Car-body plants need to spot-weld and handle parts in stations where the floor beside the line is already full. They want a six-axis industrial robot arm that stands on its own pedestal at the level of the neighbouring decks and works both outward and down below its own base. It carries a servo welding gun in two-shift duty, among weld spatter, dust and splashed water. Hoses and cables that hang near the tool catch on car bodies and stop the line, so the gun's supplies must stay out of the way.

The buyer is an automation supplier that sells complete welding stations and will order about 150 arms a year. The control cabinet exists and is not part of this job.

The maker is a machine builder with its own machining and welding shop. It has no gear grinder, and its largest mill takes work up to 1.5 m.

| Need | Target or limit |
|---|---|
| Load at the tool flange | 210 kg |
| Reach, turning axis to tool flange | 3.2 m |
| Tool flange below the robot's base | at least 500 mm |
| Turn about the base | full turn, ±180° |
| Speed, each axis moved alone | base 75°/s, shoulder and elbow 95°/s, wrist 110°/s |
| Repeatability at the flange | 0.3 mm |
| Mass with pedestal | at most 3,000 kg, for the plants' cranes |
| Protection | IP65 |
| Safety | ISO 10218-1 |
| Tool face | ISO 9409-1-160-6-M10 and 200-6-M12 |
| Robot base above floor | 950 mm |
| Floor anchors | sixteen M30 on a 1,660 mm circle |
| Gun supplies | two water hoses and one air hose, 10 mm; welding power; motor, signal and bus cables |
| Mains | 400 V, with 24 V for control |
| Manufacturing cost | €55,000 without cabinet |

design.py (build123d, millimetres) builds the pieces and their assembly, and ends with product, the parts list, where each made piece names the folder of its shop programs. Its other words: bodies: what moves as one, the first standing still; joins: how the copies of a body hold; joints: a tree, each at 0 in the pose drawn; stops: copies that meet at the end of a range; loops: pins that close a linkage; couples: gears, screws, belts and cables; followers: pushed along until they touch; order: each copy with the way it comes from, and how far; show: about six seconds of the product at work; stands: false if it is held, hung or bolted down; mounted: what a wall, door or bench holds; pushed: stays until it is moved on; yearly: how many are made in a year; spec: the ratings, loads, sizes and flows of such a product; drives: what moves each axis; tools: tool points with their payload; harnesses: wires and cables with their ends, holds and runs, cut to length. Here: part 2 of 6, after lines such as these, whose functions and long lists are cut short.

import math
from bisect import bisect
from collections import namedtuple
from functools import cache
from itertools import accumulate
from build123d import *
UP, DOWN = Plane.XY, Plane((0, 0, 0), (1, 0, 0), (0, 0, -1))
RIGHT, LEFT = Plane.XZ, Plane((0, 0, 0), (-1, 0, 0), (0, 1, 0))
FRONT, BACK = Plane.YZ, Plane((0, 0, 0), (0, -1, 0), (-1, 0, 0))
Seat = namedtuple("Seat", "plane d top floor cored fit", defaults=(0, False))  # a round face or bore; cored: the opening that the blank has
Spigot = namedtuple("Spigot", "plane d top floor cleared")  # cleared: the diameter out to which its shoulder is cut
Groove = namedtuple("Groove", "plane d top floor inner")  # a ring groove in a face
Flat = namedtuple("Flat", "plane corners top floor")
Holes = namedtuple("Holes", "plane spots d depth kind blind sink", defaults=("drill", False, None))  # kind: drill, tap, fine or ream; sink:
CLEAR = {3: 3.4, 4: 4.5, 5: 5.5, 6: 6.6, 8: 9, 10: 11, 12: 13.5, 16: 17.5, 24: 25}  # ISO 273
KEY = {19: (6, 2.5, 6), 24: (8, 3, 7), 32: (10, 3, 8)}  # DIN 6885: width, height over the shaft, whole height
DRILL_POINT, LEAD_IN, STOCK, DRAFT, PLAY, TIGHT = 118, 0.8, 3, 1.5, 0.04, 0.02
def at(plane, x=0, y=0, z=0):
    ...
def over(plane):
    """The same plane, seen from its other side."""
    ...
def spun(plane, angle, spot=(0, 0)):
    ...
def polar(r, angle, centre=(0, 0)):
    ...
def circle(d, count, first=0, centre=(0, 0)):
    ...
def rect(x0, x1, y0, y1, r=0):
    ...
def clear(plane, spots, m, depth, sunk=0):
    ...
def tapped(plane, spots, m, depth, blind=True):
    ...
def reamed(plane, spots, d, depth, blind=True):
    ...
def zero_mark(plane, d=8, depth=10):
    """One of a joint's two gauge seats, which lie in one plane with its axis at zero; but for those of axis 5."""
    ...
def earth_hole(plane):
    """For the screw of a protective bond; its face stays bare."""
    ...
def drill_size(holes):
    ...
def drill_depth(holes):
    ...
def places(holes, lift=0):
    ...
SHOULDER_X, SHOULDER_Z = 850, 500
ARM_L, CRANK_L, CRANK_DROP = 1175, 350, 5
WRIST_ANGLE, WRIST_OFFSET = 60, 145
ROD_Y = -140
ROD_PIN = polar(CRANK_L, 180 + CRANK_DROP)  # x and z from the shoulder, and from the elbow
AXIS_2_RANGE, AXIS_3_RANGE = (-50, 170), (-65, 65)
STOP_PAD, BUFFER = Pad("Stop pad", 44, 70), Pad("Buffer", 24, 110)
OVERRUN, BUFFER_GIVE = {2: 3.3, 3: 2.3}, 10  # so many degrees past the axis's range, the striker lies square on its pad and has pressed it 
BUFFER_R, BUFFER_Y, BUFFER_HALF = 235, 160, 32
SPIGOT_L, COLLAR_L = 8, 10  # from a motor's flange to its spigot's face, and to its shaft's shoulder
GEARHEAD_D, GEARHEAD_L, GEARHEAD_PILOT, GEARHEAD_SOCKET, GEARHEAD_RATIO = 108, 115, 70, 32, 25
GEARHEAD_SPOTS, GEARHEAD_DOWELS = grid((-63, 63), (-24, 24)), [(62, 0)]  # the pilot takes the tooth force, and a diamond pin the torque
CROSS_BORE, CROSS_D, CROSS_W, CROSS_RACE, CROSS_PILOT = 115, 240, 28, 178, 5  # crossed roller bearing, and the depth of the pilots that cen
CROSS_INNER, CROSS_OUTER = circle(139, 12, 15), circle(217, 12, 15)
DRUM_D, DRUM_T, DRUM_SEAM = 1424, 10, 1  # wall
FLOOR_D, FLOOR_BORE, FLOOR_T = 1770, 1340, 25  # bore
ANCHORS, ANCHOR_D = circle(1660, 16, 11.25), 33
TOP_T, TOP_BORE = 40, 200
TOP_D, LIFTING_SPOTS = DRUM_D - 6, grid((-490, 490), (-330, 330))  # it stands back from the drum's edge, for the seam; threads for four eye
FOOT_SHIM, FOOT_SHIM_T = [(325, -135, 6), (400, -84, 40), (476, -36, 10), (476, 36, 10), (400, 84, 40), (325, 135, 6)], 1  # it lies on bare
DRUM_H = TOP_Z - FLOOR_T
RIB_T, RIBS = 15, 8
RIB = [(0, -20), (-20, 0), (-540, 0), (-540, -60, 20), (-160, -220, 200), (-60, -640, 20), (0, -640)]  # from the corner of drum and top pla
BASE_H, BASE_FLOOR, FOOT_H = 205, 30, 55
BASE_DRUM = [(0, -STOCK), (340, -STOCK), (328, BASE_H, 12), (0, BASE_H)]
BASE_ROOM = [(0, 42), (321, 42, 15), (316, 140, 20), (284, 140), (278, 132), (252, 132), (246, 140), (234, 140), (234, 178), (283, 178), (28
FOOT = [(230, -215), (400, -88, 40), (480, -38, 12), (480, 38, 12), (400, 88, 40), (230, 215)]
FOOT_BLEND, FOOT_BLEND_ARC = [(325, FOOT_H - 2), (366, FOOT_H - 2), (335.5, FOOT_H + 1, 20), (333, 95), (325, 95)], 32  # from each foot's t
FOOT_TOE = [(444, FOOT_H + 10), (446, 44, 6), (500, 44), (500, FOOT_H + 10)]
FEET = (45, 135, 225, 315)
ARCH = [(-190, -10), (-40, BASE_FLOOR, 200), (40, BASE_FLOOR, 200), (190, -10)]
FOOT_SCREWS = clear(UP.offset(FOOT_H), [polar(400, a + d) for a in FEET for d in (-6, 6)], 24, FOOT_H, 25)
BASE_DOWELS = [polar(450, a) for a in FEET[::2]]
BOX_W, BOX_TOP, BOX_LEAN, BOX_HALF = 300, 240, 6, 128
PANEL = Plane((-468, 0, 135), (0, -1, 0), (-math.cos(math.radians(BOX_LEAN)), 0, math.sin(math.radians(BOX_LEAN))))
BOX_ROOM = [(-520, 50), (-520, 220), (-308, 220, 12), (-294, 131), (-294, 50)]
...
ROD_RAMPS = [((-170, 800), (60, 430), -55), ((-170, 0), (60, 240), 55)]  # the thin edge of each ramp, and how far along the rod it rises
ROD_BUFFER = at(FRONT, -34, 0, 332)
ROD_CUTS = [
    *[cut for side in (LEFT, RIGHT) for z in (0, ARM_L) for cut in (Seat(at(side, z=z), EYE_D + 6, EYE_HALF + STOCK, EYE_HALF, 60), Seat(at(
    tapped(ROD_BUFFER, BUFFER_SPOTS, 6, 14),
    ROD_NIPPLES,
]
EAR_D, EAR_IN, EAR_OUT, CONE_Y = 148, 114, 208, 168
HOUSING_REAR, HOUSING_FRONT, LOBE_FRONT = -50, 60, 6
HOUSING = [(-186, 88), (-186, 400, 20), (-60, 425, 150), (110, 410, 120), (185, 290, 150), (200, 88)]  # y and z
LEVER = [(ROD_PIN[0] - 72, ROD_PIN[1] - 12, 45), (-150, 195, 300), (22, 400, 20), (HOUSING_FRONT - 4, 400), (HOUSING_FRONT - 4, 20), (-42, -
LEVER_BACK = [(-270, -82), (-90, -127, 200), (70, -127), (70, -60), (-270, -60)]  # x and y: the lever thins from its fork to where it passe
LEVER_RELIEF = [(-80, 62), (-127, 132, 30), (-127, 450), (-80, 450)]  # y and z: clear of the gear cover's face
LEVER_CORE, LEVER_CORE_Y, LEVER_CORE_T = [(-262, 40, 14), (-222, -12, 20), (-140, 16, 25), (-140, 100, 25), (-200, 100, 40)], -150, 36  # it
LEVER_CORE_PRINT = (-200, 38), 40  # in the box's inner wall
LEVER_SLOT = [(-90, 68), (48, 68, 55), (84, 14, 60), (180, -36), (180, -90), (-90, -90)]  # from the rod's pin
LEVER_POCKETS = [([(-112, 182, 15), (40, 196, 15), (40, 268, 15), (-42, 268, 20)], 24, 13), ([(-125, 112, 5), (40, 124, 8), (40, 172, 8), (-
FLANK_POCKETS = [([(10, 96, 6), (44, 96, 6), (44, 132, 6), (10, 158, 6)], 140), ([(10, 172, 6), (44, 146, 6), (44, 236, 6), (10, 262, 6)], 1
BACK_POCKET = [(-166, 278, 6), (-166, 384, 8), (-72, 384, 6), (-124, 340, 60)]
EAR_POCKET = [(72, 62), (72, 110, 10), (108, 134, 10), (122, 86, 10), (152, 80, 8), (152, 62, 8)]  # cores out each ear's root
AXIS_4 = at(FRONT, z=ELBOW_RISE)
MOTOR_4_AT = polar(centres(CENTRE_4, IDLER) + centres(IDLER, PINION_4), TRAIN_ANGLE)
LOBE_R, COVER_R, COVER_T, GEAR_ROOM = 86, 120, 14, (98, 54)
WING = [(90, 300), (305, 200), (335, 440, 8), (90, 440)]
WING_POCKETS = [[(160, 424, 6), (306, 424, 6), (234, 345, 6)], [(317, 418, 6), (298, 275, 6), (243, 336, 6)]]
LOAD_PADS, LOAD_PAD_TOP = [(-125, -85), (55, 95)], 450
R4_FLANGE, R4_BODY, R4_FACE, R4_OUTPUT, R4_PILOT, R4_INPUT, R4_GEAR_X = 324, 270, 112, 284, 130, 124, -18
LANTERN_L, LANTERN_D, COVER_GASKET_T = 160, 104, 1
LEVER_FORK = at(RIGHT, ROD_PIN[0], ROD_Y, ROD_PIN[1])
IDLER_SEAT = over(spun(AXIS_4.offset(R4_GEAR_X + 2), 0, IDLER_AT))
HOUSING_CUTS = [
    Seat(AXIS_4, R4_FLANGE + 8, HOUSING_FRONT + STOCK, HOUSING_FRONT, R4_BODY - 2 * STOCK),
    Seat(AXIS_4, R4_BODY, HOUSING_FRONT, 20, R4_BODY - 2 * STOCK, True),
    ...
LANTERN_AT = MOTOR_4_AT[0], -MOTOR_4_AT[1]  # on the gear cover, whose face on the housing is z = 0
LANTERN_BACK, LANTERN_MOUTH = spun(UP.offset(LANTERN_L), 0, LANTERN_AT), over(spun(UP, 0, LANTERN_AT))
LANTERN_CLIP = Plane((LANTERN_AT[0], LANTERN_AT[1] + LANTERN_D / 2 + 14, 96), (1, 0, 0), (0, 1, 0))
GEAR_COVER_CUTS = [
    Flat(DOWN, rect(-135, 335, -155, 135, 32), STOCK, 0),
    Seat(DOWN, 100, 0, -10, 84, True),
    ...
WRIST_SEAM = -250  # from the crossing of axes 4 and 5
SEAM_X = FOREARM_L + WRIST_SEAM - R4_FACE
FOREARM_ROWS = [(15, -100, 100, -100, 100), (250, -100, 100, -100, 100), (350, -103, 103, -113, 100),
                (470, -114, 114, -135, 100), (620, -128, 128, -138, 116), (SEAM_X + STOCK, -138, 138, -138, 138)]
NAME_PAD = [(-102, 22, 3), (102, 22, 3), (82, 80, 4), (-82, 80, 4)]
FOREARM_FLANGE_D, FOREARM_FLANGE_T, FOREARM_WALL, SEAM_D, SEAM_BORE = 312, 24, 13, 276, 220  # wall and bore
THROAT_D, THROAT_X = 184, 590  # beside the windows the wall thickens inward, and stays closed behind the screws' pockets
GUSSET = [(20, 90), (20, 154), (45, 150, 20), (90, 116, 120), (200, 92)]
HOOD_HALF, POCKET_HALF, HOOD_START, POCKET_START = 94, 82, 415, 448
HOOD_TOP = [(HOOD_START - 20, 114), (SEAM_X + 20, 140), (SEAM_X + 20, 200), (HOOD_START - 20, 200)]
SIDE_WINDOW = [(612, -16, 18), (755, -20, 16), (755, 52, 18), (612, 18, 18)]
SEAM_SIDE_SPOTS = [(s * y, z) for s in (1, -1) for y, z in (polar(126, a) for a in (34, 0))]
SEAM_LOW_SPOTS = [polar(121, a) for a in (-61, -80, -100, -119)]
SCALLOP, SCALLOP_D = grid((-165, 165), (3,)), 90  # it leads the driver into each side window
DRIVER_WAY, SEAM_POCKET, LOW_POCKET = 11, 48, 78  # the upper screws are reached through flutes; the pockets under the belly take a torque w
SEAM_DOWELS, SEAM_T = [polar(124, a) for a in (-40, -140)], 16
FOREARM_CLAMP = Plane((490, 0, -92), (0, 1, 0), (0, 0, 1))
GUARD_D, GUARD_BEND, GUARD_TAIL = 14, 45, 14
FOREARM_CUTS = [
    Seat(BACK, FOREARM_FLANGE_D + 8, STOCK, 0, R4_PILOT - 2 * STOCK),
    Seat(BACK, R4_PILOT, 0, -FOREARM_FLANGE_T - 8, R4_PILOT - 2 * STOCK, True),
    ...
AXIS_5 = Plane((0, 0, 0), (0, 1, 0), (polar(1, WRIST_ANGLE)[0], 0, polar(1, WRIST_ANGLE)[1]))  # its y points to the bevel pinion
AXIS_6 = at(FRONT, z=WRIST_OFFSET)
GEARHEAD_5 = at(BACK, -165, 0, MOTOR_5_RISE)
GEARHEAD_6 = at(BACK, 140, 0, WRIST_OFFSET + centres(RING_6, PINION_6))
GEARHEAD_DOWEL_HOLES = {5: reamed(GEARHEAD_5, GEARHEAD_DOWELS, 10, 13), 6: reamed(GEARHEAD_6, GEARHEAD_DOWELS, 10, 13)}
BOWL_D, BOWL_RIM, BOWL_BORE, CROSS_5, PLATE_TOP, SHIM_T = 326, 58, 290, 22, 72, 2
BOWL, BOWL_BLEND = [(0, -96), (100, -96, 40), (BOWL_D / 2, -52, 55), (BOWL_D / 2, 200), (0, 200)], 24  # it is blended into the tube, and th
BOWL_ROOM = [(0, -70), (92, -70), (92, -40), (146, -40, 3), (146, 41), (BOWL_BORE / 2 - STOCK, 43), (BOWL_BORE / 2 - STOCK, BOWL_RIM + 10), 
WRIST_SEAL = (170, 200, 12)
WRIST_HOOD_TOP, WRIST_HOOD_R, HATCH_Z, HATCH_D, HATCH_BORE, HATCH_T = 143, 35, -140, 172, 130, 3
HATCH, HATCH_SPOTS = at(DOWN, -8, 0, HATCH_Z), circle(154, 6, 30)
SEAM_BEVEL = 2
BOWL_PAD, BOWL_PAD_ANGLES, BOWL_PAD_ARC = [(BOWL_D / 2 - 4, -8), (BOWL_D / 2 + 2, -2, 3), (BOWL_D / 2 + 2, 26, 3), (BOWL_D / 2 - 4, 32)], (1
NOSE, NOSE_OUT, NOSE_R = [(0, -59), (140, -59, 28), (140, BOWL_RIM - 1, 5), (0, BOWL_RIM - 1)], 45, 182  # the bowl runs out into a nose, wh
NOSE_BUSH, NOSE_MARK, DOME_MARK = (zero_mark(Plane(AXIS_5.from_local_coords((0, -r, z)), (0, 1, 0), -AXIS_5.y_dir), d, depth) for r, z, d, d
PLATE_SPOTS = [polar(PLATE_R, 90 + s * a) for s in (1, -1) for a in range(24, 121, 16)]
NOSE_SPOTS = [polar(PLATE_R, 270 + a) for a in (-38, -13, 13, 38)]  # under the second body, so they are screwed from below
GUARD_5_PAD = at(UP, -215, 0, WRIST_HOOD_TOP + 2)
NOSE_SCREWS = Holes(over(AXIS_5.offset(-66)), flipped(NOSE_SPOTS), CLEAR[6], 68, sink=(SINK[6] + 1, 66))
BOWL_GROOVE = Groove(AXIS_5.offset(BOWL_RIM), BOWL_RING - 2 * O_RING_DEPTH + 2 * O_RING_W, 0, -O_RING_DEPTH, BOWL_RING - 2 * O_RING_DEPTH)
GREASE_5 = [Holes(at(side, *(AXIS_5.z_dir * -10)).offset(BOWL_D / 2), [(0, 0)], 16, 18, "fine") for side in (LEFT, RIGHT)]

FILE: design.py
WRIST_1_CUTS = [
    Flat(BACK.offset(-WRIST_SEAM), rect(-152, 152, -152, 158, 32), STOCK, 0),
    tapped(BACK.offset(-WRIST_SEAM), SEAM_SIDE_SPOTS + SEAM_LOW_SPOTS, 8, 20),
    reamed(BACK.offset(-WRIST_SEAM), SEAM_DOWELS, 8, 12),
    Flat(GEARHEAD_5, [(-78, -40, 11), (-56, -57, 11), (56, -57, 11), (78, -40, 11), (78, 40, 11), (56, 57, 11), (-56, 57, 11), (-78, 40, 11)], STOCK, 0),
    Seat(GEARHEAD_5, GEARHEAD_PILOT, 0, -13, GEARHEAD_PILOT - 2 * STOCK, True),
    tapped(GEARHEAD_5, GEARHEAD_SPOTS, 8, 20),
    GEARHEAD_DOWEL_HOLES[5],
    Seat(AXIS_5, BOWL_D + 8, BOWL_RIM + STOCK, BOWL_RIM, BOWL_BORE - 2 * STOCK),
    Seat(AXIS_5, BOWL_BORE, BOWL_RIM, 42, BOWL_BORE - 2 * STOCK, True),
    Seat(AXIS_5, WRIST_SEAL[1], -40, -52, 184, True),
    BOWL_GROOVE,
    tapped(AXIS_5.offset(BOWL_RIM), PLATE_SPOTS, 6, 15),
    clear(AXIS_5.offset(BOWL_RIM), NOSE_SPOTS, 6, BOWL_RIM),
    NOSE_SCREWS, *GREASE_5,
    Seat(HATCH, HATCH_D + 10, STOCK, 0, HATCH_BORE),
    tapped(HATCH, HATCH_SPOTS, 5, 9),
    tapped(GUARD_5_PAD, [(0, 0)], 6, 14, False),
    NOSE_BUSH, NOSE_MARK,
]
PLATE_SCREWS = clear(UP.offset(PLATE_TOP), PLATE_SPOTS, 6, PLATE_TOP - BOWL_RIM, 6.5)
CROSS_6 = 207  # x of the second body's face
NECK_BORE, NECK_RAW, PILOT_RAW = 102, CROSS_5 + CROSS_W - STOCK, CROSS_BORE / 2 + STOCK
DOME = [(0, NECK_RAW - CROSS_PILOT), (PILOT_RAW, NECK_RAW - CROSS_PILOT), (PILOT_RAW, NECK_RAW), (88, NECK_RAW), (88, PLATE_TOP + 3), (134, PLATE_TOP + 3, 4), (134, 115, 60), (95, 185, 80), (0, 205)]
DOME_ROOM = [(0, 40), (NECK_BORE / 2, 40), (NECK_BORE / 2, 86, 8), (122, 92, 8), (118, 120, 40), (86, 175, 60), (0, 193)]
SNOUT_RIM = CROSS_6 + CROSS_PILOT
SNOUT = [(0, 40), (70, 45, 40), (114, 135, 100), (126, 172, 20), (126, SNOUT_RIM + STOCK), (0, SNOUT_RIM + STOCK)]
SNOUT_ROOM = [(0, 52), (62, 56, 30), (96, 130, 5), (61.5, 134), (61.5, 156), (98, 156), (98, CROSS_6 + 10), (0, CROSS_6 + 10)]
SADDLE_Z = 207
CHIMNEY, CHIMNEY_TOP, GLAND_BORE = (60, -92), 214, 16
WRIST_EARTH = at(BACK, 13, -100, 196)
RING_6_SEAL, RING_6_BORE, RING_6_X = (120, 140, 10), 100, 159
GUARD_6_SOCKET, GUARD_6_PAD = at(BACK, -80, 0, 180), at(UP, 152, 0, 331)
NECK = over(AXIS_5.offset(CROSS_5 + CROSS_W))
GREASE_6 = [Holes(at(side, 184, 0, WRIST_OFFSET).offset(126), [(0, 0)], 16, 26, "fine") for side in (LEFT, RIGHT)]
HOOD_PLUG = Holes(at(FRONT, CROSS_6 - 3, 0, GEARHEAD_6.origin.Z + 20), [(0, 0)], 16, 11, "fine")  # vents the pinion's hood while it is filled
WRIST_2_CUTS = [
    Seat(NECK, 2 * PILOT_RAW + 8, CROSS_PILOT + STOCK, CROSS_PILOT, NECK_BORE),
    Spigot(NECK, CROSS_BORE - PLAY, CROSS_PILOT, 0, 180),
    Spigot(NECK, WRIST_SEAL[0], 0, -24, 180),
    tapped(NECK, CROSS_INNER, 8, 18),
    Seat(AXIS_6, 260, SNOUT_RIM + STOCK, SNOUT_RIM, 196),
    Seat(AXIS_6, CROSS_D + 3 * PLAY, SNOUT_RIM, CROSS_6, 196, True),
    Seat(AXIS_6, 202, CROSS_6, 154, 123),
    Seat(AXIS_6, RING_6_SEAL[1], 154, 144, 123, True),
    tapped(AXIS_6.offset(CROSS_6), CROSS_OUTER, 8, 13),
    Flat(GEARHEAD_6, rect(-92, 92, -41, 50, 11), STOCK, 0),
    Seat(GEARHEAD_6, GEARHEAD_PILOT, 0, -12, 58, True),
    tapped(GEARHEAD_6, GEARHEAD_SPOTS, 8, 15),
    GEARHEAD_DOWEL_HOLES[6],
    Holes(GUARD_6_SOCKET, [(0, 0)], GUARD_D + 0.2, 20, blind=True),
    tapped(GUARD_6_PAD, [(0, 0)], 6, 14),
    earth_hole(WRIST_EARTH),
    Holes(UP.offset(CHIMNEY_TOP), [CHIMNEY], 25, 12, "fine"), *GREASE_6, HOOD_PLUG,
    DOME_MARK, zero_mark(at(LEFT, 200, 126, WRIST_OFFSET)),
]

# ---------------------------------------------------------------- output body and tool flange; from the axis 6 bearing's front

OUTPUT_D, OUTPUT_L, FLANGE_SEAT, FLANGE_D, FLANGE_T, PORT_R, PORT_Z = 312, 79, 65, 236, 20, 151, 38
FLANGE_PILOT, FLANGE_PILOT_L = 184, 8  # it carries the flange's O-ring and closes the inner tool holes
OUTPUT_PROFILE = [(47, -CROSS_PILOT - STOCK), (PILOT_RAW, -CROSS_PILOT - STOCK), (PILOT_RAW, -STOCK), (83, -STOCK), (83, 6), (OUTPUT_D / 2, 6, 4), (OUTPUT_D / 2, 66, 2), (147, 66), (147, OUTPUT_L, 4), (115, OUTPUT_L), (115, FLANGE_SEAT + STOCK), (FLANGE_PILOT / 2 - STOCK, FLANGE_SEAT + STOCK),
                  (FLANGE_PILOT / 2 - STOCK, 51, 2), (122, 51, 4), (128, 56, 3), (142, 56, 4), (142, 18, 4), (86, 18), (86, 20 + STOCK), (47, 20 + STOCK)]
SOCKET_ANGLES, FITTING_ANGLES, WELD_ANGLE = (115, 165, 215), (20, -12, -44), 270
PORT_SPOTS = [(-26, 0), (26, 0)]
WELD_SPOTS, WELD_WINDOW, WELD_PITCH = [(-39, 0), (39, 0)], rect(-31, 31, -12.5, 12.5, 8), 19  # three poles in a row
OUTPUT_EARTH, OUTPUT_DRAIN = spun(UP.offset(20), 330, polar(69.5, 330)), Holes(at(DOWN, z=6), [(0, 135)], 12, 14, "fine")
BUSH_ANGLE, BUSH_L, BUSH_RING = 60, 84, (60, 20)
FLANGE_SPOTS, FLANGE_DOWEL = circle(210, 12, 15), polar(105, 270)
BUSH_HOLES = tapped(UP.offset(20), circle(139, 2, BUSH_ANGLE), 5, 11)
FLANGE_DOWEL_HOLE = reamed(UP.offset(FLANGE_SEAT), [FLANGE_DOWEL], 8, 14, False)
OUTPUT_SCREWS = clear(UP.offset(20), CROSS_INNER, 8, 20, 8.5)
FLANGE_SCREWS = clear(UP.offset(FLANGE_T), FLANGE_SPOTS, 8, FLANGE_T, 12)
FLANGE_RECESS = 100, 8  # ISO 9409-1
FLANGE_HOLES = [FLANGE_SCREWS, tapped(UP.offset(FLANGE_T), circle(160, 6, 0), 10, 17), reamed(UP.offset(FLANGE_T), [polar(80, 90)], 10, 12),  # ISO 9409-1-160-6-M10
                tapped(UP.offset(FLANGE_T), circle(200, 6, 0), 12, FLANGE_T, False), reamed(UP.offset(FLANGE_T), [polar(100, 90)], 12, 12),  # holes of ISO 9409-1-200-6-M12
                reamed(UP.offset(FLANGE_T), [FLANGE_DOWEL], 8, FLANGE_T, False)]


def port(angle):
    return Plane((*polar(PORT_R, angle), PORT_Z), (*polar(1, angle + 90), 0), (*polar(1, angle), 0))


OUTPUT_CUTS = [
    Seat(DOWN, 2 * PILOT_RAW + 16, CROSS_PILOT + STOCK, CROSS_PILOT, 84),
    Spigot(DOWN, CROSS_BORE - PLAY, CROSS_PILOT, 0, 170),
    Seat(DOWN, RING_6_BORE, CROSS_PILOT, -24, 94, True),
    OUTPUT_DRAIN,
    Seat(UP, FLANGE_D, OUTPUT_L, FLANGE_SEAT, FLANGE_PILOT - 2 * STOCK, True),
    Seat(UP, FLANGE_PILOT, FLANGE_SEAT, 50, FLANGE_PILOT - 2 * STOCK, True),
    Seat(UP, 176, 20 + STOCK, 20, 94),
    OUTPUT_SCREWS,
    BUSH_HOLES,
    earth_hole(OUTPUT_EARTH),
    tapped(UP.offset(FLANGE_SEAT), FLANGE_SPOTS, 8, 14, False),
    FLANGE_DOWEL_HOLE,
    zero_mark(at(FRONT, OUTPUT_D / 2, 0, 16), depth=8),
]
PORT_CUTS = [
    *[Flat(port(a), rect(-52, 52, -24, 24, 11), 5.5, 0) for a in (*SOCKET_ANGLES, WELD_ANGLE)],
    *[cut for a in SOCKET_ANGLES for cut in (Holes(port(a), [(0, 0)], 24, 11), tapped(port(a), PORT_SPOTS, 5, 13, False))],
    Flat(port(WELD_ANGLE), WELD_WINDOW, 0, -14), tapped(port(WELD_ANGLE), WELD_SPOTS, 5, 16, False),
    *[Holes(port(a).offset(5), [(0, 0)], 16, 16, "fine", sink=(28, 3)) for a in FITTING_ANGLES],
]

# ---------------------------------------------------------------- modelling steps


def outline(corners):
    """A face through corners (x, y) or (x, y, radius)."""
    turn = sum(a[0] * b[1] - b[0] * a[1] for a, b in zip(corners, [*corners[1:], corners[0]]))
    with BuildSketch() as sketch:
        Polygon(*[c[:2] for c in (corners if turn > 0 else corners[::-1])], align=None)
        for x, y, *radius in corners:
            if radius and radius[0]:
                fillet(sketch.vertices().sort_by_distance((x, y, 0))[0], radius[0])
    return sketch.sketch.face()


def belt(a, ra, b, rb):
    """A face round two circles, closed by their tangents."""
    way, open_by = math.degrees(math.atan2(b[1] - a[1], b[0] - a[0])), math.degrees(math.acos((ra - rb) / math.dist(a, b)))
    first = [polar(ra, way + turn, a) for turn in (open_by, 180, -open_by)]
    second = [polar(rb, way + turn, b) for turn in (-open_by, 0, open_by)]
    return Face(Wire([Edge.make_three_point_arc(*first), Edge.make_line(first[2], second[0]), Edge.make_three_point_arc(*second), Edge.make_line(second[2], first[0])]))


def slab(plane, shape, z0, z1, mode=Mode.ADD, taper=0, edge=0):
    """Extrudes corners or a face from z0 to z1 of the plane; edge rounds the far end."""
    face = shape if isinstance(shape, Face) else outline(shape)
    solid = extrude(plane.offset(z0) * face, abs(z1 - z0), dir=plane.z_dir * (z1 - z0), taper=taper, mode=Mode.PRIVATE).solid()
    if edge:
        solid = solid.fillet(edge, solid.faces().sort_by(Axis(plane.origin, plane.z_dir * (z1 - z0)))[-1].edges())
    add(solid, mode=mode)


def disc(plane, d, z0, z1, mode=Mode.ADD, spots=((0, 0),)):
    """Cylinders from z0 to z1 of the plane."""
    add([plane * (Pos(x, y, min(z0, z1)) * Solid.make_cylinder(d / 2, abs(z1 - z0))) for x, y in spots], mode=mode)


def turned(profile, plane=Plane.XY, mode=Mode.ADD):
    """Revolves corners (radius, z) about the plane's normal."""
    revolve(plane * (Plane.XZ * outline(profile)), Axis(plane.origin, plane.z_dir), mode=mode)


def hole_shape(holes):
    r, depth = holes.d / 2, holes.depth
    profile = [(0, 0), (r, 0), (r, -depth), (0, -depth)]
    if holes.blind:
        core, end = drill_size(holes) / 2, drill_depth(holes)
        profile[3:] = [(core, -depth), (core, -end)] * (core < r) + [(0, -end - core / math.tan(math.radians(DRILL_POINT / 2)))]
    if holes.sink:
        profile[1:2] = [(holes.sink[0] / 2, 0), (holes.sink[0] / 2, -holes.sink[1]), (r, -holes.sink[1])]
    return Solid.revolve(Plane.XZ * outline(profile), 360, Axis.Z)


def machine(*cuts):
    """Takes seats, flats and holes out of the part that is being built."""
    for cut in cuts:
        if isinstance(cut, Holes):
            shape = hole_shape(cut)
            add([place * shape for place in places(cut)], mode=Mode.SUBTRACT)
        elif isinstance(cut, Flat):
            slab(cut.plane, cut.corners, cut.floor, cut.top, Mode.SUBTRACT)
        elif isinstance(cut, Groove):
            turned(rect(cut.inner / 2, cut.d / 2, cut.floor, cut.top + 1), cut.plane, Mode.SUBTRACT)
        elif isinstance(cut, Spigot):
            r = cut.d / 2
            turned([(r, cut.floor), (cut.cleared / 2, cut.floor), (cut.cleared / 2, cut.top), (r - LEAD_IN, cut.top), (r, cut.top - LEAD_IN)], cut.plane, Mode.SUBTRACT)
        else:
            r = cut.d / 2
            mouth = [(r, cut.top - LEAD_IN), (r + LEAD_IN, cut.top)] if cut.fit else [(r, cut.top)]
            turned([(0, cut.floor), (r, cut.floor), *mouth, (0, cut.top)], cut.plane, Mode.SUBTRACT)


def section(x, y0, y1, z0, z1):
    """The outline across X at x: two half ellipses, y0 to y1 wide, that reach z0 and z1. Both lean in by the draft."""
    y, half, edges = (y0 + y1) / 2, (y1 - y0) / 2, []
    for high in (z1, z0):
        lean = math.tan(math.radians(DRAFT)) * abs(high)
        turns = [k * math.pi / 400 for k in range(401)]
        rise = [math.sin(t) if 0 < k < 400 else 0 for k, t in enumerate(turns)]
        fine = [Vector(x, y + (half - lean * r) * math.cos(t), high * r) for t, r in zip(turns, rise)]
        run = [0, *accumulate((b - a).length for a, b in zip(fine, fine[1:]))]
        spots = [(bisect(run, s := run[-1] * k / 12) - 1, s) for k in range(1, 12)]
        points = [fine[0], *(fine[i] + (fine[i + 1] - fine[i]) * ((s - run[i]) / (run[i + 1] - run[i])) for i, s in spots), fine[-1]]
        ways = [Vector(0, -lean, way * high).normalized() * (run[-1] / 12) for way in (1, -1)]
        edges.append(Edge.make_spline(points, ways, parameters=list(range(13)), scale=False))
    return Wire(edges)


def even(rows, count):
    """Rows at even steps, on curves that pass through the given ones: a loft through uneven sections bulges."""
    steps = [math.hypot(b[0] - a[0], max(abs(v - u) for u, v in zip(a[1:], b[1:]))) for a, b in zip(rows, rows[1:])]
    rates = [[(v - u) / h for u, v in zip(a, b)] for a, b, h in zip(rows, rows[1:], steps)]
    slopes = [rates[0], *([2 * p * q / (p + q) if p * q > 0 else 0 for p, q in zip(a, b)] for a, b in zip(rates, rates[1:])), rates[-1]]
    for i in range(count):
        s, k = i * sum(steps) / (count - 1), 0
        while k < len(steps) - 1 and s > steps[k]:
            s, k = s - steps[k], k + 1
        t, h = s / steps[k], steps[k]
        yield [(1 + 2 * t) * (1 - t) ** 2 * a + t * (1 - t) ** 2 * h * p + t * t * (3 - 2 * t) * b + t * t * (t - 1) * h * q
               for a, b, p, q in zip(rows[k], rows[k + 1], slopes[k], slopes[k + 1])]


def lofted(rows, wall=0):
    """A smooth solid along X through rows of section sizes; with a wall, the room inside it."""
    return Solid.make_loft([section(*row) for row in even([(x, y0 + wall, y1 - wall, z0 + wall, z1 - wall) for x, y0, y1, z0, z1 in rows], 18)])


def inset(corners, wall):
    """The corners of a convex outline whose sides have moved in by a wall."""
    points = [Vector(c[:2]) for c in corners]
    ways = [((a - b).normalized(), (c - b).normalized()) for a, b, c in zip(points[-1:] + points, points, points[1:] + points)]
    return [(*tuple(p + (u + v) * (wall / abs(u.cross(v).Z)))[:2], max(r - wall, 4) if r else 0) for p, (u, v), (*_, r) in zip(points, ways, corners)]


# ---------------------------------------------------------------- pedestal


def make_floor_flange():
    with BuildPart() as flange:
        with BuildSketch():
            Circle(FLOOR_D / 2)
            Circle(FLOOR_BORE / 2, mode=Mode.SUBTRACT)
            with Locations(*ANCHORS):
                Circle(ANCHOR_D / 2, mode=Mode.SUBTRACT)
        extrude(amount=FLOOR_T)
    return flange.part


def make_drum():
    with BuildPart() as drum:
        with BuildSketch():
            Circle(DRUM_D / 2)
            Circle(DRUM_D / 2 - DRUM_T, mode=Mode.SUBTRACT)
            with Locations((-DRUM_D / 2, 0)):
                Rectangle(4 * DRUM_T, DRUM_SEAM, mode=Mode.SUBTRACT)  # root gap of the seam weld
        extrude(amount=DRUM_H)
    return drum.part


TOP_HOLES = [tapped(UP.offset(TOP_T), FOOT_SCREWS.spots + LIFTING_SPOTS, 24, TOP_T, False), reamed(UP.offset(TOP_T), BASE_DOWELS, 20, 26)]


def make_top_plate():
    with BuildPart() as plate:
        with BuildSketch():
            Circle(TOP_D / 2)
            Circle(TOP_BORE / 2, mode=Mode.SUBTRACT)
        extrude(amount=TOP_T)
        machine(*TOP_HOLES)
    return plate.part


def make_foot_shim():
    with BuildPart() as shim:
        slab(spun(UP, FEET[0]), FOOT_SHIM, 0, FOOT_SHIM_T)
        disc(UP, CLEAR[24] + 1, 0, FOOT_SHIM_T, Mode.SUBTRACT, [*FOOT_SCREWS.spots[:2], BASE_DOWELS[0]])
    return shim.part


def make_pedestal_rib():
    with BuildPart() as rib:
        slab(UP, RIB, 0, RIB_T)
    return rib.part


# ---------------------------------------------------------------- castings: first as poured, then machined
# The core boxes round every raw inside corner to R3 or more; these corners are drawn sharp
# The iron is EN-GJS-500-7, which yields at 320 MPa. The foundry delivers the A356 castings in temper T6, which is no step of its own here


def machined(casting, cuts):
    with BuildPart() as piece:
        add(casting)
        machine(*cuts)
    return piece.part


def trunk_opening(more=0):
    return rect(-TRUNK_SEAL_W / 2 - more, TRUNK_SEAL_W / 2 + more, -TRUNK_SEAL_H / 2 - more, TRUNK_SEAL_H / 2 + more, 20 + more)


@cache
def base_casting():
    with BuildPart() as base:
        turned(BASE_DRUM)
        for angle in FEET:
            slab(spun(UP, angle), FOOT, -STOCK, FOOT_H, taper=2, edge=4)
            slab(Plane(Rot(0, 0, angle) * RIGHT.location), FOOT_TOE, -80, 80, Mode.SUBTRACT)
            revolve(spun(UP, angle - FOOT_BLEND_ARC / 2) * (Plane.XZ * outline(FOOT_BLEND)), Axis.Z, FOOT_BLEND_ARC)
        slab(BACK, rect(-BOX_W / 2, BOX_W / 2, BASE_FLOOR, BOX_TOP, 10), 292, 500)  # connector box
        slab(RIGHT, FRONT_LUG, -90, 90)  # calibration lug
        for side in (RIGHT, FRONT):
            slab(side, ARCH, -345, 345, Mode.SUBTRACT)
        turned([(0, -10), (312, -10), (308, BASE_FLOOR + 1, 8), (0, BASE_FLOOR + 1)], mode=Mode.SUBTRACT)
        turned(BASE_ROOM, mode=Mode.SUBTRACT)
        slab(UP, TUNNEL, 38, R1_FOOT - 5)
        slab(UP, TUNNEL_ROOM, 50, 131, Mode.SUBTRACT)
        slab(RIGHT, BOX_ROOM, -BOX_HALF, BOX_HALF, Mode.SUBTRACT)
        slab(TRUNK_SEAL, trunk_opening(), -1, TRUNK_SEAL_L + 1, Mode.SUBTRACT)
        slab(BASE_EARTHS[1], rect(-20, 12, -44, 44, 4), -46, 0)
        slab(RIGHT, [*[(x, z - DUCT_WALL) for x, z in DUCT_FLOOR], (DUCT_SPOUT[0], 141), (-292, 141), (-292, 225), (DUCT_FLOOR[0][0], 225)], DUCT_Y - DUCT_WALL, BOX_HALF + 10)
        slab(RIGHT, [*DUCT_FLOOR, (-190, DUCT_SPOUT[1]), (-190, 131), *BOX_ROOM[3:0:-1]], DUCT_Y, BOX_HALF, Mode.SUBTRACT)
        slab(PANEL, rect(-200, 200, -150, 150), STOCK, 80, Mode.SUBTRACT)
        slab(TOGGLE_SEAT, CRADLE, TOGGLE_X + R1_FLANGE / 2 + 3, VEE_HALF + POST_T, edge=4)
        slab(TOGGLE_SEAT, VEE, -VEE_HALF, VEE_HALF, Mode.SUBTRACT)
        slab(TOGGLE_SEAT, rect(-10, 10, VEE_FLOOR - 1, VEE_FLOOR + 13, 5), TOGGLE_X + 150, 0, Mode.SUBTRACT)  # the vee drains inward, under the reducer
        disc(UP, DRAIN_D, BASE_FLOOR, 50, Mode.SUBTRACT)
    return base.part


def make_base():
    return machined(base_casting(), BASE_CUTS)


def cheek(rows, way, wall=0):
    """One side of the column: an upright face over a crease, and a facet that runs in to the foot; with a wall, the room inside it."""
    wires = []
    for x, foot, sole, out, crease, crown, edge, rise in even(rows, 32):
        corners = [(CHEEK_ROOT, sole, 0), (foot, sole, FOOT_R), (out, crease, CREASE_R), (out, crown, edge), (CHEEK_ROOT, crown + rise, 0)]
        wires.append(FRONT.offset(x) * outline([(way * y, z, r) for y, z, r in inset(corners, wall)]).outer_wire())
    return Solid.make_loft(wires)


def left_mouth(more=0):
    """The front left window, or with more the collar round it."""
    sections = [RIGHT.offset(-y) * outline(inset(corners, -more)) for y, corners in ((CHEEK_IN - 1, LEFT_MOUTH), (445, LEFT_WINDOWS[0]))]
    return loft(sections, ruled=True, mode=Mode.PRIVATE)


def cheek_hollow(s, rows, way, corners, windows, scoop):
    """The cheeks are cored boxes with a collar round each window."""
    with BuildSketch(mode=Mode.PRIVATE) as pocket:
        add(outline(corners))
        add([Face(outline(window).outer_wire().offset_2d(COLLAR_T)) for window in windows], mode=Mode.SUBTRACT)
        with Locations((SHOULDER_X, SHOULDER_Z)):
            Circle(s.ring / 2 + (RING_COLLAR if s is AXIS_2 else -6), mode=Mode.SUBTRACT)
    with BuildPart(mode=Mode.PRIVATE) as hollow:
        slab(RIGHT, pocket.faces().sort_by(SortBy.AREA)[-1], -way * 100, -way * 470)
        turned([(0, scoop[0][1] - CHEEK_SKIN), (scoop[1][0] + 8, scoop[0][1] - CHEEK_SKIN), (scoop[2][0] + CHEEK_SKIN + 2, 450), (0, 450)], at(s.side, SHOULDER_X, 0, SHOULDER_Z), Mode.SUBTRACT)
        for side, x0, x1, wall in INNER_WALLS:
            slab(side, rect(x0, x1, 300, 1000), 0, CHEEK_IN + wall, Mode.SUBTRACT)
        if s is AXIS_2:
            add(left_mouth(COLLAR_T), mode=Mode.SUBTRACT)
        else:
            slab(FRONT, rect(-500, 0, 300, 1000), CHEEK_RIB_X, CHEEK_RIB_X + COLLAR_T, Mode.SUBTRACT)
        add(cheek(rows, way, CHEEK_SKIN), mode=Mode.INTERSECT)
    return hollow.part


def torque_box(wall=0):
    corners, edge = ROD_WAY
    with BuildPart(mode=Mode.PRIVATE) as box:
        slab(RIGHT, Face(outline(TORQUE_BOX).outer_wire().offset_2d(-wall)) if wall else TORQUE_BOX, wall - CHEEK_IN - 6, CHEEK_IN + 8 - wall)
        slab(UP, [(x - wall, *rest) for x, *rest in CRANK_WAY], 300, 600, Mode.SUBTRACT)
        slab(RIGHT, [(x, z - wall) for x, z in corners], -edge - wall, CHEEK_OUT, Mode.SUBTRACT)
    return box.part

@cache
def column_casting():
    with BuildPart() as right:
        add(cheek(RIGHT_CHEEK, -1))
        for window in (*RIGHT_WINDOWS, LOW_WINDOW):
            slab(RIGHT, window, 130, 450, Mode.SUBTRACT)
        add(cheek_hollow(AXIS_3, RIGHT_CHEEK, -1, RIGHT_HOLLOW, [*RIGHT_WINDOWS, LOW_WINDOW], RIGHT_SCOOP), mode=Mode.SUBTRACT)
    with BuildPart() as left:
        add(cheek(LEFT_CHEEK, 1))
        add(left_mouth(), mode=Mode.SUBTRACT)
        for window in LEFT_WINDOWS[1:]:
            slab(RIGHT, window, -450, -130, Mode.SUBTRACT)
        add(cheek_hollow(AXIS_2, LEFT_CHEEK, 1, LEFT_HOLLOW, LEFT_WINDOWS[1:], LEFT_SCOOP), mode=Mode.SUBTRACT)
    with BuildPart() as column:
        add([right.part, left.part])
        slab(UP, COLUMN_ROOM, 250, 1000, Mode.SUBTRACT)
        for s, scoop, way in ((AXIS_2, LEFT_SCOOP, -1), (AXIS_3, RIGHT_SCOOP, 1)):
            side, r = at(s.side, SHOULDER_X, 0, SHOULDER_Z), s.ring / 2
            turned(scoop, side, Mode.SUBTRACT)
            turned([(0, CHEEK_IN - 4), (r, CHEEK_IN - 4, 5), (r, CHEEK_OUT + STOCK, 8), (0, CHEEK_OUT + STOCK)], side)
            slab(side, rect(way * 60, way * (r - 45), 60, r - 8, 6), CHEEK_IN + 10, CHEEK_OUT - 30)  # pad for the boring fixture's clamp
            bore, rebate = s.body / 2 - STOCK, s.flange / 2 - STOCK
            turned([(0, 150), (rebate + 2, 150), (rebate + 2, CHEEK_IN + 15), (bore, CHEEK_IN + 15), (bore, CHEEK_SEAT + STOCK), (rebate, CHEEK_SEAT + STOCK), (rebate, 320), (0, 320)], side, Mode.SUBTRACT)
        disc(GAUGE_BOSS, 56, -29, 0)
        for end, way, root in zip(AXIS_2_RANGE, (-1, 1), LUG_ROOTS):
            slab(spun(at(RIGHT, SHOULDER_X, 0, SHOULDER_Z), 90 - end - way * OVERRUN[2]), [(u, -way * v, *r) for u, v, *r in STOP_LUG], -root, STOP_PAD.w / 2 - BUFFER_Y)
        turned([(0, R1_TOP - STOCK), (COLUMN_PLATE_D / 2 - 14, R1_TOP - STOCK), (COLUMN_PLATE_D / 2, R1_TOP + 14, 6), (COLUMN_PLATE_D / 2, COLUMN_FLOOR + 4, 6), (0, COLUMN_FLOOR + 4)])
        slab(UP, COLUMN_SOLE, COLUMN_FLOOR - 13, COLUMN_FLOOR + 2, edge=4)
        disc(UP, DECK_D, COLUMN_FLOOR, COLUMN_DECK - 1)  # gear room of axis 1
        disc(UP, DECK_D - 24, COLUMN_FLOOR, COLUMN_DECK + STOCK)
        slab(MOTOR_1_SEAT, rect(-96, 96, -96, 96, 12), COLUMN_FLOOR - COLUMN_DECK - 5, -1)
        slab(MOTOR_1_SEAT, rect(-95, 86, -95, 95, 12), -1, STOCK)
        add(torque_box())
        add(torque_box(TORQUE_WALL), mode=Mode.SUBTRACT)
        for side, d, spots in CORE_HOLES:
            disc(side, d, -1, 30, Mode.SUBTRACT, spots)
        slab(RIGHT, [(230, R1_TOP - STOCK), (NOSE_X, R1_TOP - STOCK), (NOSE_X, 408, 10), (230, 408)], -BLOCK_W / 2, BLOCK_W / 2)  # nose for the stop block
        slab(COLUMN_CLAMP, rect(-48, 48, -15, 13, 8), -55, STOCK)
        for seat in COLUMN_EARTHS:
            disc(seat, 20, -18, 0)
        for side, x, face in FORK_PADS:
            slab(side, rect(x - 20, x + 20, FORK_PAD_Z - 34, FORK_PAD_Z + 30, 6), face - FORK_PAD_T, face)
        for seat in CHEEK_CLIPS:
            disc(seat, 24, -50, 0)
        pilot = R1_PILOT / 2
        turned([(0, 350), (pilot - STOCK, 350), (pilot - STOCK, R1_TOP + 15), (pilot + 1, R1_TOP + 15), (pilot + 1, GEAR_ROOF, 6), (SLEEVE_1_D / 2 - STOCK, GEAR_ROOF), (SLEEVE_1_D / 2 - STOCK, 480), (0, 480)], mode=Mode.SUBTRACT)
        disc(MOTOR_1_SEAT, 84, -82, 10, Mode.SUBTRACT)
    return column.part


def make_column():
    return machined(column_casting(), COLUMN_CUTS)


def adapter_casting(s):
    rim, top = CHEEK_OUT - COVER_Y + STOCK, MOTOR_Y - COVER_Y + STOCK
    r, recess, floor = (s.flange + ADAPTER_LIP) / 2, (s.body - CASE_STEP) / 2 - STOCK, SPIGOT_L + 1 - STOCK
    with BuildPart() as adapter:
        turned([(0, floor), (recess, floor), (recess, -STOCK), (r, -STOCK), (r - 0.7, rim, 2), (0, rim)])
        slab(UP, [(-98, -98, 15), (-30, -137, 15), (30, -137, 15), (98, -98, 15), (98, 98, 15), (30, 137, 15), (-30, 137, 15), (-98, 98, 15)], rim, top, taper=3)
        turned([(0, -STOCK), (33, -STOCK), (35, top), (0, top)], mode=Mode.SUBTRACT)
    return adapter.part


def make_axis_2_adapter():
    return machined(adapter_casting(AXIS_2), adapter_cuts(AXIS_2))


def make_axis_3_adapter():
    return machined(adapter_casting(AXIS_3), adapter_cuts(AXIS_3))


def arm_body(inside=False):
    wires = []
    for z, rear, front, *walls in ARM_ROWS:
        wall, left_wall = walls if inside else (0, 0)
        flank = lambda x: ARM_TAPER * z / ARM_L - ARM_RIGHT - x * math.tan(math.radians(ARM_SLANT)) + wall
        rear, front, r, left = rear + wall, front - wall, ARM_CORNER - 6 * inside, ARM_HALF - left_wall
        wires.append(UP.offset(z) * outline([(rear, flank(rear), r), (front, flank(front), r), (front, left, r), (rear, left, r)]).outer_wire())
    return Solid.make_loft(wires)


@cache
def lower_arm_casting():
    with BuildPart() as room:
        add(arm_body(inside=True))
        slab(RIGHT, [(-200, 100), (200, 100), (200, 900), (120, 900), (72, ARM_L - 92, 15), (-200, ARM_L - 92)], -200, 200, Mode.INTERSECT)
        disc(RIGHT, 2 * (ARCH_R + ARCH_T), -200, 200, Mode.SUBTRACT)
    with BuildPart() as hub:
        turned([(0, 5), (ARM_HUB_D / 2, 5), (ARM_HUB_D / 2, AXIS_2.face + STOCK, 6), (0, AXIS_2.face + STOCK)], LEFT)
        slab(FRONT, ARM_HEEL, -200, 200, Mode.SUBTRACT)
    with BuildPart() as arm:
        add(arm_body())
        slab(RIGHT, KNEE, -150, 150, Mode.SUBTRACT)
        slab(RIGHT, ARM_RECESS, -ARM_HALF - 10, -ARM_HALF + 7, Mode.SUBTRACT, edge=5)
        disc(at(RIGHT, z=ARM_L), ARM_HEAD_D, -ARM_HEAD_HALF - STOCK, ARM_HEAD_HALF + STOCK)
        add(hub.part)
        slab(RIGHT, [(-104, 100), (150, 100), (70, 320, 40), (-70, 320, 40)], -ARM_HALF + 12, -AXIS_2.face + 2, taper=20)  # root of the hub
        slab(RIGHT, rect(-BUFFER_HALF, BUFFER_HALF, BUFFER_R - 40, BUFFER_R + 40, 4), -ARM_HALF, -BUFFER_Y - 26, edge=3)  # buffer block
        slab(ARM_LUG, rect(-26, 15, -57, 91, 3), 0, -55, edge=2)
        add(room.part, mode=Mode.SUBTRACT)
        dish = HUB_T + STOCK - AXIS_2.face
        turned([(0, dish), (143, dish, 12), *ARCH_HAUNCH, (ARCH_R, 150), (0, 150)], RIGHT, Mode.SUBTRACT)  # arch for crank and cables
        slab(FRONT, ARM_NOTCH, 100, 200, Mode.SUBTRACT)
        slab(UP, ARCH_MOUTH, 130, ARCH_R + 2 * ARCH_T, Mode.SUBTRACT)
        slab(BACK, ARM_WINDOW, 50, 130, Mode.SUBTRACT)
        slab(ARM_CLAMPS[0], rect(-52, 52, -16, 16, 8), -42, 0)
        slab(ARM_CLAMPS[1], rect(-46, 109, -15, 15, 8), -22, 0)
        disc(LEFT, HUB_PILOT - 2 * STOCK, 80, 140, Mode.SUBTRACT)
        turned([(0, -120), (27, -120), (27, -56), (34, -54), (34, 54), (27, 56), (27, 120), (0, 120)], at(RIGHT, z=ARM_L), Mode.SUBTRACT)
    return arm.part


def make_lower_arm():
    return machined(lower_arm_casting(), ARM_CUTS)


def fork_bosses(side):
    """The stock and the cored holes of a rod pin's seats."""
    disc(side, EYE_D + 26, -EYE_ROOM, EYE_ROOM, Mode.SUBTRACT)
    disc(side, EYE_D - 8, EYE_ROOM, FORK_HALF + STOCK)
    disc(side, 50, -EYE_ROOM - 1, STOCK - FORK_BOSS)
    disc(side, PIN_COLLAR - 2 * STOCK, 0, FORK_HALF + 10, Mode.SUBTRACT)
    disc(side, PIN_TIP - 2 * STOCK, -FORK_HALF - 10, 0, Mode.SUBTRACT)
    disc(side, PIN_TIP + STOCK, -FORK_HALF - 10, STOCK - FORK_HALF, Mode.SUBTRACT)


@cache
def crank_casting():
    middle = RIGHT.offset(-ROD_Y)
    with BuildPart() as crank:
        turned([(0, AXIS_3.face - 50), (CRANK_HUB_D / 2 - 1, AXIS_3.face - 50, 6), (CRANK_HUB_D / 2, -ROD_Y), (CRANK_HUB_D / 2 - 1, AXIS_3.face + STOCK), (0, AXIS_3.face + STOCK)], RIGHT)
        for way in (1, -1):
            slab(middle, CRANK_WEB, 0, way * 22, taper=DRAFT)
            slab(middle, belt(ROD_PIN, EYE_D / 2 + 1, *CRANK_HEEL), 0, way * FORK_HALF, taper=DRAFT, edge=3)
        slab(middle, [(-420, -100), (-278, -100), (-278, -42, 10), (-200, -4), (-200, 60), (-420, 60)], -FORK_GAP, FORK_GAP, Mode.SUBTRACT)
        slab(CRANK_STRIKER, rect(-12, 9, -BUFFER.l / 2, BUFFER.l / 2, 3), 0, 72)
        fork_bosses(CRANK_FORK)
        disc(RIGHT, HUB_PILOT - 2 * STOCK, 100, 180, Mode.SUBTRACT)
    return crank.part


def make_crank():
    return machined(crank_casting(), CRANK_CUTS)


@cache
def link_rod_casting():
    with BuildPart() as rod:
        for way in (1, -1):
            slab(RIGHT, ROD_OUTLINE, 0, way * ROD_THICK, taper=2 * DRAFT)
            for a, b, run in ROD_RAMPS:
                far = ARM_L + 100 if run < 0 else -100
                loft([RIGHT.offset(way * y) * outline([(a[0], a[1] + shift), (b[0], b[1] + shift), (b[0], far), (a[0], far)]) for y, shift in ((ROD_THIN, 0), (ROD_THICK + 1, run))], ruled=True, mode=Mode.SUBTRACT)
        for z in (0, ARM_L):
            half = EYE_HALF + STOCK
            turned([(0, -half), (EYE_D / 2 - 1, -half), (EYE_D / 2, 0), (EYE_D / 2 - 1, half), (0, half)], at(RIGHT, z=z))
            turned([(0, -half), (31, -half), (30, 0), (31, half), (0, half)], at(RIGHT, z=z), Mode.SUBTRACT)
        slab(ROD_BUFFER, rect(-24, 24, -40, 40, 4), -10, 0)
    return rod.part


def make_link_rod():
    return machined(link_rod_casting(), ROD_CUTS)


@cache
def elbow_housing_casting():
    lever_out = FORK_HALF - ROD_Y
    with BuildPart() as lever:
        slab(RIGHT, LEVER, -ROD_Y - FORK_HALF, lever_out)
        slab(UP, LEVER_BACK, -150, 450, Mode.SUBTRACT)
        slab(FRONT, LEVER_RELIEF, -450, 100, Mode.SUBTRACT)
        disc(RIGHT, LEVER_CORE_PRINT[1], 80, -ROD_Y, Mode.SUBTRACT, LEVER_CORE_PRINT[:1])
        for way in (1, -1):
            slab(at(RIGHT, y=LEVER_CORE_Y), LEVER_CORE, 0, way * LEVER_CORE_T / 2, Mode.SUBTRACT, edge=10)
            slab(LEVER_FORK, LEVER_SLOT, 0, way * FORK_GAP, Mode.SUBTRACT, edge=6)
    with BuildPart() as housing:
        slab(FRONT, HOUSING, HOUSING_REAR + 4, HOUSING_FRONT - 2, edge=8)
        slab(RIGHT, [(-60, 300), (20, 400), (20, 430), (-60, 430)], 128, 200, Mode.SUBTRACT)
        disc(AXIS_4, R4_FLANGE + 4, 0, HOUSING_FRONT + STOCK)
        slab(AXIS_4, belt((0, 0), COVER_R, MOTOR_4_AT, LOBE_R), HOUSING_REAR - STOCK, LOBE_FRONT, edge=12)  # gear case
        slab(FRONT, WING, HOUSING_REAR + 6, -20)
        for pocket in WING_POCKETS:
            slab(FRONT, pocket, -34, -10, Mode.SUBTRACT)
        for y0, y1 in LOAD_PADS:
            slab(UP, rect(-42, 54, y0, y1, 5), 380, LOAD_PAD_TOP)
        add(lever.part)
        for z0, z1 in ((FORK_GAP, FORK_HALF), (-FORK_HALF, -FORK_GAP)):
            disc(LEVER_FORK, EYE_D, z0, z1)
        fork_bosses(LEVER_FORK)
        for side in (LEFT, RIGHT):
            slab(side, [(-66, 0), (66, 0), (44, 110), (-44, 110)], EAR_IN + 2, 182)
            turned([(0, EAR_IN), (EAR_D / 2, EAR_IN, 5), (EAR_D / 2, EAR_OUT + STOCK), (0, EAR_OUT + STOCK)], side)
            turned([(0, 100), (39, 100), (39, CONE_Y - 1), (52, CONE_Y - 1), (52, 220), (0, 220)], side, Mode.SUBTRACT)
        for pocket, depth, blend in LEVER_POCKETS:
            slab(RIGHT, pocket, lever_out + 1, lever_out - depth, Mode.SUBTRACT, edge=blend)
        for pocket, floor in FLANK_POCKETS:
            slab(RIGHT, pocket, -EAR_OUT, -floor, Mode.SUBTRACT, edge=4)
        slab(FRONT, BACK_POCKET, HOUSING_REAR, 20, Mode.SUBTRACT, edge=4)
        for side in (FRONT, BACK):
            slab(side, EAR_POCKET, -16, 16, Mode.SUBTRACT)
        r = R4_BODY / 2
        turned([(0, -4), (r + 2, -4, 3), (r + 2, 22), (r - STOCK, 22), (r - STOCK, 70), (0, 70)], AXIS_4, Mode.SUBTRACT)
        disc(AXIS_4, 150, -20, 0, Mode.SUBTRACT)
        slab(AXIS_4, belt((0, 0), GEAR_ROOM[0], MOTOR_4_AT, GEAR_ROOM[1]), HOUSING_REAR - 10, -10, Mode.SUBTRACT, edge=3)
        disc(IDLER_SEAT, 27, -10, STOCK)
    return housing.part


def make_elbow_housing():
    return machined(elbow_housing_casting(), HOUSING_CUTS)


@cache
def gear_cover_casting():
    lantern = spun(UP, 0, LANTERN_AT)
    with BuildPart() as cover:
        slab(UP, belt((0, 0), COVER_R, LANTERN_AT, LOBE_R), -STOCK, COVER_T + STOCK, taper=DRAFT, edge=3)
        turned([(0, 0), (LANTERN_D / 2, 0), (LANTERN_D / 2, LANTERN_L - 45, 40), (62, LANTERN_L - 18), (0, LANTERN_L - 18)], lantern)
        slab(LANTERN_BACK, rect(-65, 65, -65, 65, 14), -20, STOCK)
        disc(LANTERN_CLIP, 22, -20, 0)
        turned([(0, -10), (17, -10), (17, 30), (42, 30, 6), (42, LANTERN_L + 10), (0, LANTERN_L + 10)], lantern, Mode.SUBTRACT)
        disc(UP, 84, -10, 30, Mode.SUBTRACT)
    return cover.part


def make_gear_cover():
    return machined(gear_cover_casting(), GEAR_COVER_CUTS)


@cache
def forearm_casting():
    with BuildPart() as hood:
        slab(UP, [(HOOD_START, -HOOD_HALF + 6, 35), (SEAM_X - 1, -HOOD_HALF - 4), (SEAM_X - 1, HOOD_HALF + 4), (HOOD_START, HOOD_HALF - 6, 35)], 20, 150)
        slab(RIGHT, HOOD_TOP, -120, 120, Mode.SUBTRACT)
    with BuildPart() as room:
        add(lofted(FOREARM_ROWS, FOREARM_WALL))
        turned([(0, FOREARM_FLANGE_T + 6), (150, FOREARM_FLANGE_T + 6), (150, THROAT_X - 130), (THROAT_D / 2 - 4, THROAT_X + 10), (0, THROAT_X + 10)], FRONT, Mode.INTERSECT)
    with BuildPart() as forearm:
        add(lofted(FOREARM_ROWS))
        turned([(0, -STOCK), (FOREARM_FLANGE_D / 2, -STOCK), (FOREARM_FLANGE_D / 2, FOREARM_FLANGE_T + STOCK, 4), (103, FOREARM_FLANGE_T + STOCK), (95, 60), (0, 60)], FRONT)
        for angle in (0, 90, 180, 270):
            slab(Plane((0, 0, 0), (1, 0, 0), (0, *polar(1, angle))), GUSSET, -7, 7)
        slab(FRONT, NAME_PAD, 135, HOOD_START + 30)
        add(hood.part)
        add(room.part, mode=Mode.SUBTRACT)
        disc(FRONT, R4_PILOT - 2 * STOCK, -10, 40, Mode.SUBTRACT)
        turned([(0, THROAT_X - 20), (THROAT_D / 2, THROAT_X - 20), (THROAT_D / 2, SEAM_X - 8, 15), (SEAM_BORE / 2, SEAM_X + 10), (0, SEAM_X + 10)], FRONT, Mode.SUBTRACT)
        slab(UP, [(POCKET_START, -POCKET_HALF + 6, 25), (SEAM_X + 10, -POCKET_HALF - 4), (SEAM_X + 10, POCKET_HALF + 4), (POCKET_START, POCKET_HALF - 6, 25)], 10, 200, Mode.SUBTRACT)
        slab(RIGHT, SIDE_WINDOW, -150, 150, Mode.SUBTRACT)
        slab(at(FRONT, *FOREARM_CLAMP.origin), [(-74, 0), (74, 0), (52, -21), (20, -36), (-20, -36), (-52, -21)], -15, 15)
        disc(FRONT, SCALLOP_D, HOOD_START, SEAM_X - SEAM_T - 12, Mode.SUBTRACT, SCALLOP)
        for y, z in SEAM_SIDE_SPOTS[::2]:
            slab(FRONT, belt((y, z), DRIVER_WAY / 2, (1.2 * y, 1.2 * z), DRIVER_WAY), HOOD_START, SEAM_X - SEAM_T - 12, Mode.SUBTRACT)
    return forearm.part


def make_forearm():
    return machined(forearm_casting(), FOREARM_CUTS)


def wrist_section():
    """The tube is round below, and runs up into a hood where the gearmotor of axis 5 lies."""
    y, z = HOOD_HALF + 4 - WRIST_HOOD_R, WRIST_HOOD_TOP - WRIST_HOOD_R
    with BuildSketch(mode=Mode.PRIVATE) as tube:
        add([belt((0, 0), SEAM_D / 2, (way * y, z), WRIST_HOOD_R) for way in (1, -1)])
        add(outline(rect(-y, y, 0, WRIST_HOOD_TOP)))
    return tube.face()


def creases(part, start):
    """The sharp inside edges of a part, beyond an x."""
    def folded(edge):
        normals = [face.normal_at(edge @ 0.5) for face in part.faces() if edge in face.edges()]
        return normals[0].dot(normals[-1]) < 0.99

    return [edge for edge in part.edges() if (edge @ 0.5).X > start and edge.geom_type == GeomType.BSPLINE and folded(edge)]


@cache
def first_wrist_body_casting():
    seam, wall = WRIST_SEAM - STOCK, GEARHEAD_5.origin.X - STOCK
    with BuildPart() as passage:
        turned([(0, seam - 5), (SEAM_BORE / 2, seam - 5), (SEAM_BORE / 2, seam + 30), (SEAM_D / 2 - 11, seam + 45, 10), (SEAM_D / 2 - 11, 10, 60), (70, 60), (0, 60)], FRONT)
        turned([(0, -60), (125, -60, 20), (160, -48, 10), (160, 300), (0, 300)], AXIS_5, Mode.SUBTRACT)
        slab(RIGHT, [(wall, 200), (wall, 6, 10), (-90, 6), (-90, 200)], -150, 150, Mode.SUBTRACT)
        slab(FRONT, [(-POCKET_HALF - 4, 10), (POCKET_HALF + 4, 10), (POCKET_HALF + 4, WRIST_HOOD_TOP - 11, 25), (-POCKET_HALF - 4, WRIST_HOOD_TOP - 11, 25)], seam - 5, wall)
    with BuildPart() as body:
        slab(FRONT, wrist_section(), -20, seam)
        chamfer(body.faces().sort_by(Axis.X)[0].edges(), STOCK + SEAM_BEVEL)
        turned([(0, -30), (SEAM_D / 2, -30), (SEAM_D / 2, 20, 70), (80, 80), (0, 80)], FRONT)
        turned(BOWL, spun(AXIS_5, 270))
        fillet(creases(body.part, seam + 20), BOWL_BLEND)
        turned([(0, BOWL_RIM + STOCK), (BOWL_D / 2 + 1, BOWL_RIM + STOCK), (BOWL_D / 2 + 1, BOWL_RIM - 3), (300, BOWL_RIM - 3), (300, 300), (0, 300)], AXIS_5, Mode.SUBTRACT)
        turned(NOSE, spun(AXIS_5, 90, (0, -NOSE_OUT)))
        disc(NOSE_BUSH.plane, 200, 0, 10, Mode.SUBTRACT)
        for angle in BOWL_PAD_ANGLES:
            revolve(spun(AXIS_5, angle) * (Plane.XZ * outline(BOWL_PAD)), Axis(AXIS_5.origin, AXIS_5.z_dir), BOWL_PAD_ARC)
        disc(FRONT, 500, 179, 220, Mode.SUBTRACT)  # a flat on its corner to stand on
        disc(HATCH, HATCH_D + 4, -50, STOCK)
        disc(GUARD_5_PAD, 26, -8, 0)
        add(passage.part, mode=Mode.SUBTRACT)
        turned(BOWL_ROOM, AXIS_5, Mode.SUBTRACT)
        disc(GEARHEAD_5, GEARHEAD_PILOT - 2 * STOCK, -12, 10, Mode.SUBTRACT)
        disc(GEARHEAD_5, GEARHEAD_PILOT + 2, -66, -12, Mode.SUBTRACT)
        disc(HATCH, HATCH_BORE, -50, 10, Mode.SUBTRACT)
    return body.part


def make_first_wrist_body():
    return machined(first_wrist_body_casting(), WRIST_1_CUTS)

@cache
def second_wrist_body_casting():
    lobe, wall = over(GEARHEAD_6), GEARHEAD_6.origin.X - STOCK
    with BuildPart() as room:
        turned(DOME_ROOM, AXIS_5)
        disc(AXIS_6, 500, 142, 200, Mode.SUBTRACT)
        turned(SNOUT_ROOM, AXIS_6)
        slab(UP, rect(-100, 150, -150, 150), SADDLE_Z - 10, 300, Mode.SUBTRACT)
        disc(AXIS_6, 123, 142, 160)
        slab(spun(UP, 0, CHIMNEY), rect(-26, 26, -17, 22, 14), 100, CHIMNEY_TOP - 12)
        slab(spun(UP, 0, CHIMNEY), rect(-26, 26, 0, 60), 100, 175)
    with BuildPart() as body:
        turned(DOME, AXIS_5)
        turned(SNOUT, AXIS_6)
        slab(UP, rect(-100, wall + 6, -150, 150), SADDLE_Z, 300, Mode.SUBTRACT)  # saddle under the gearmotor
        slab(UP, rect(wall - 5, wall + 6, -40, 40), SADDLE_Z - 5, SADDLE_Z + 3.5)
        slab(lobe, [(-80, -40, 10), (-50, -64, 25), (50, -64, 25), (80, -40, 10), (80, 70), (-80, 70)], 1, 24)
        slab(lobe, rect(-77, 77, -39, 39, 10), -STOCK, 4)
        loft([lobe.offset(x) * outline([(-half, -top, half - 8), (half, -top, half - 8), (half + 12, 50), (-half - 12, 50)]) for x, half, top in ((24, 52, 58), (CROSS_6 - 143, 38, 40))], ruled=True)  # hood of the pinion
        slab(spun(UP, 0, CHIMNEY), rect(-36, 36, -27, 32, 10), 90, CHIMNEY_TOP, edge=4)
        disc(GUARD_6_SOCKET, 30, -61, 0)
        disc(GUARD_6_PAD, 22, -10, 0)
        disc(WRIST_EARTH, 16, -14, 0)
        add(room.part, mode=Mode.SUBTRACT)
        disc(lobe, 58, -10, 54, Mode.SUBTRACT)
    return body.part


def make_second_wrist_body():
    return machined(second_wrist_body_casting(), WRIST_2_CUTS)


@cache
def output_body_casting():
    with BuildPart() as body:
        turned(OUTPUT_PROFILE)
    return body.part


def make_output_body():
    return machined(output_body_casting(), OUTPUT_CUTS + PORT_CUTS)


# ---------------------------------------------------------------- gears

PRESSURE_ANGLE = math.radians(20)
BEVEL_DEDENDUM = 1.2


def involute(angle):
    return math.tan(angle) - angle


def flank(gear, teeth, r0, r1, shift=0, count=7):
    """Radii from r0 to r1, each with the tooth's half angle there."""
    r = gear.module * teeth / 2
    base, half = r * math.cos(PRESSURE_ANGLE), (gear.module * (math.pi / 2 + 2 * shift * math.tan(PRESSURE_ANGLE)) - gear.thinned) / 2 / r
    radii = [r0 + (r1 - r0) * k / (count - 1) for k in range(count)]
    return [(q, math.degrees(half + involute(PRESSURE_ANGLE) - involute(math.acos(min(base / q, 1))))) for q in radii]


def tip_r(gear):
    return gear.module * (gear.teeth + 2) / 2


def gap_face(side):
    """A tooth gap between a flank and its mirror image."""
    other = [(x, -y) for x, y in side]
    return Face(Wire([Edge.make_spline([Vector(p) for p in side]), Edge.make_line(side[-1], other[-1]), Edge.make_spline([Vector(p) for p in other[::-1]]), Edge.make_line(other[0], side[0])]))


def cut_teeth(gear, z0, z1):
    step = 360 / gear.teeth
    gap = gap_face([polar(r, step / 2 - half) for r, half in flank(gear, gear.teeth, tip_r(gear) - 2.25 * gear.module, tip_r(gear) + 0.6)])
    cutter = Solid.extrude(Pos(0, 0, z0) * gap, (0, 0, z1 - z0))
    add([Rot(0, 0, step * (k + 0.5)) * cutter for k in range(gear.teeth)], mode=Mode.SUBTRACT)


def keyway_top(d):
    return d / 2 + KEY[d][1] + 0.3


def cut_keyway(d, z0, z1):
    slab(UP, rect(0, keyway_top(d), -(KEY[d][0] + PLAY) / 2, (KEY[d][0] + PLAY) / 2), z0, z1, Mode.SUBTRACT)
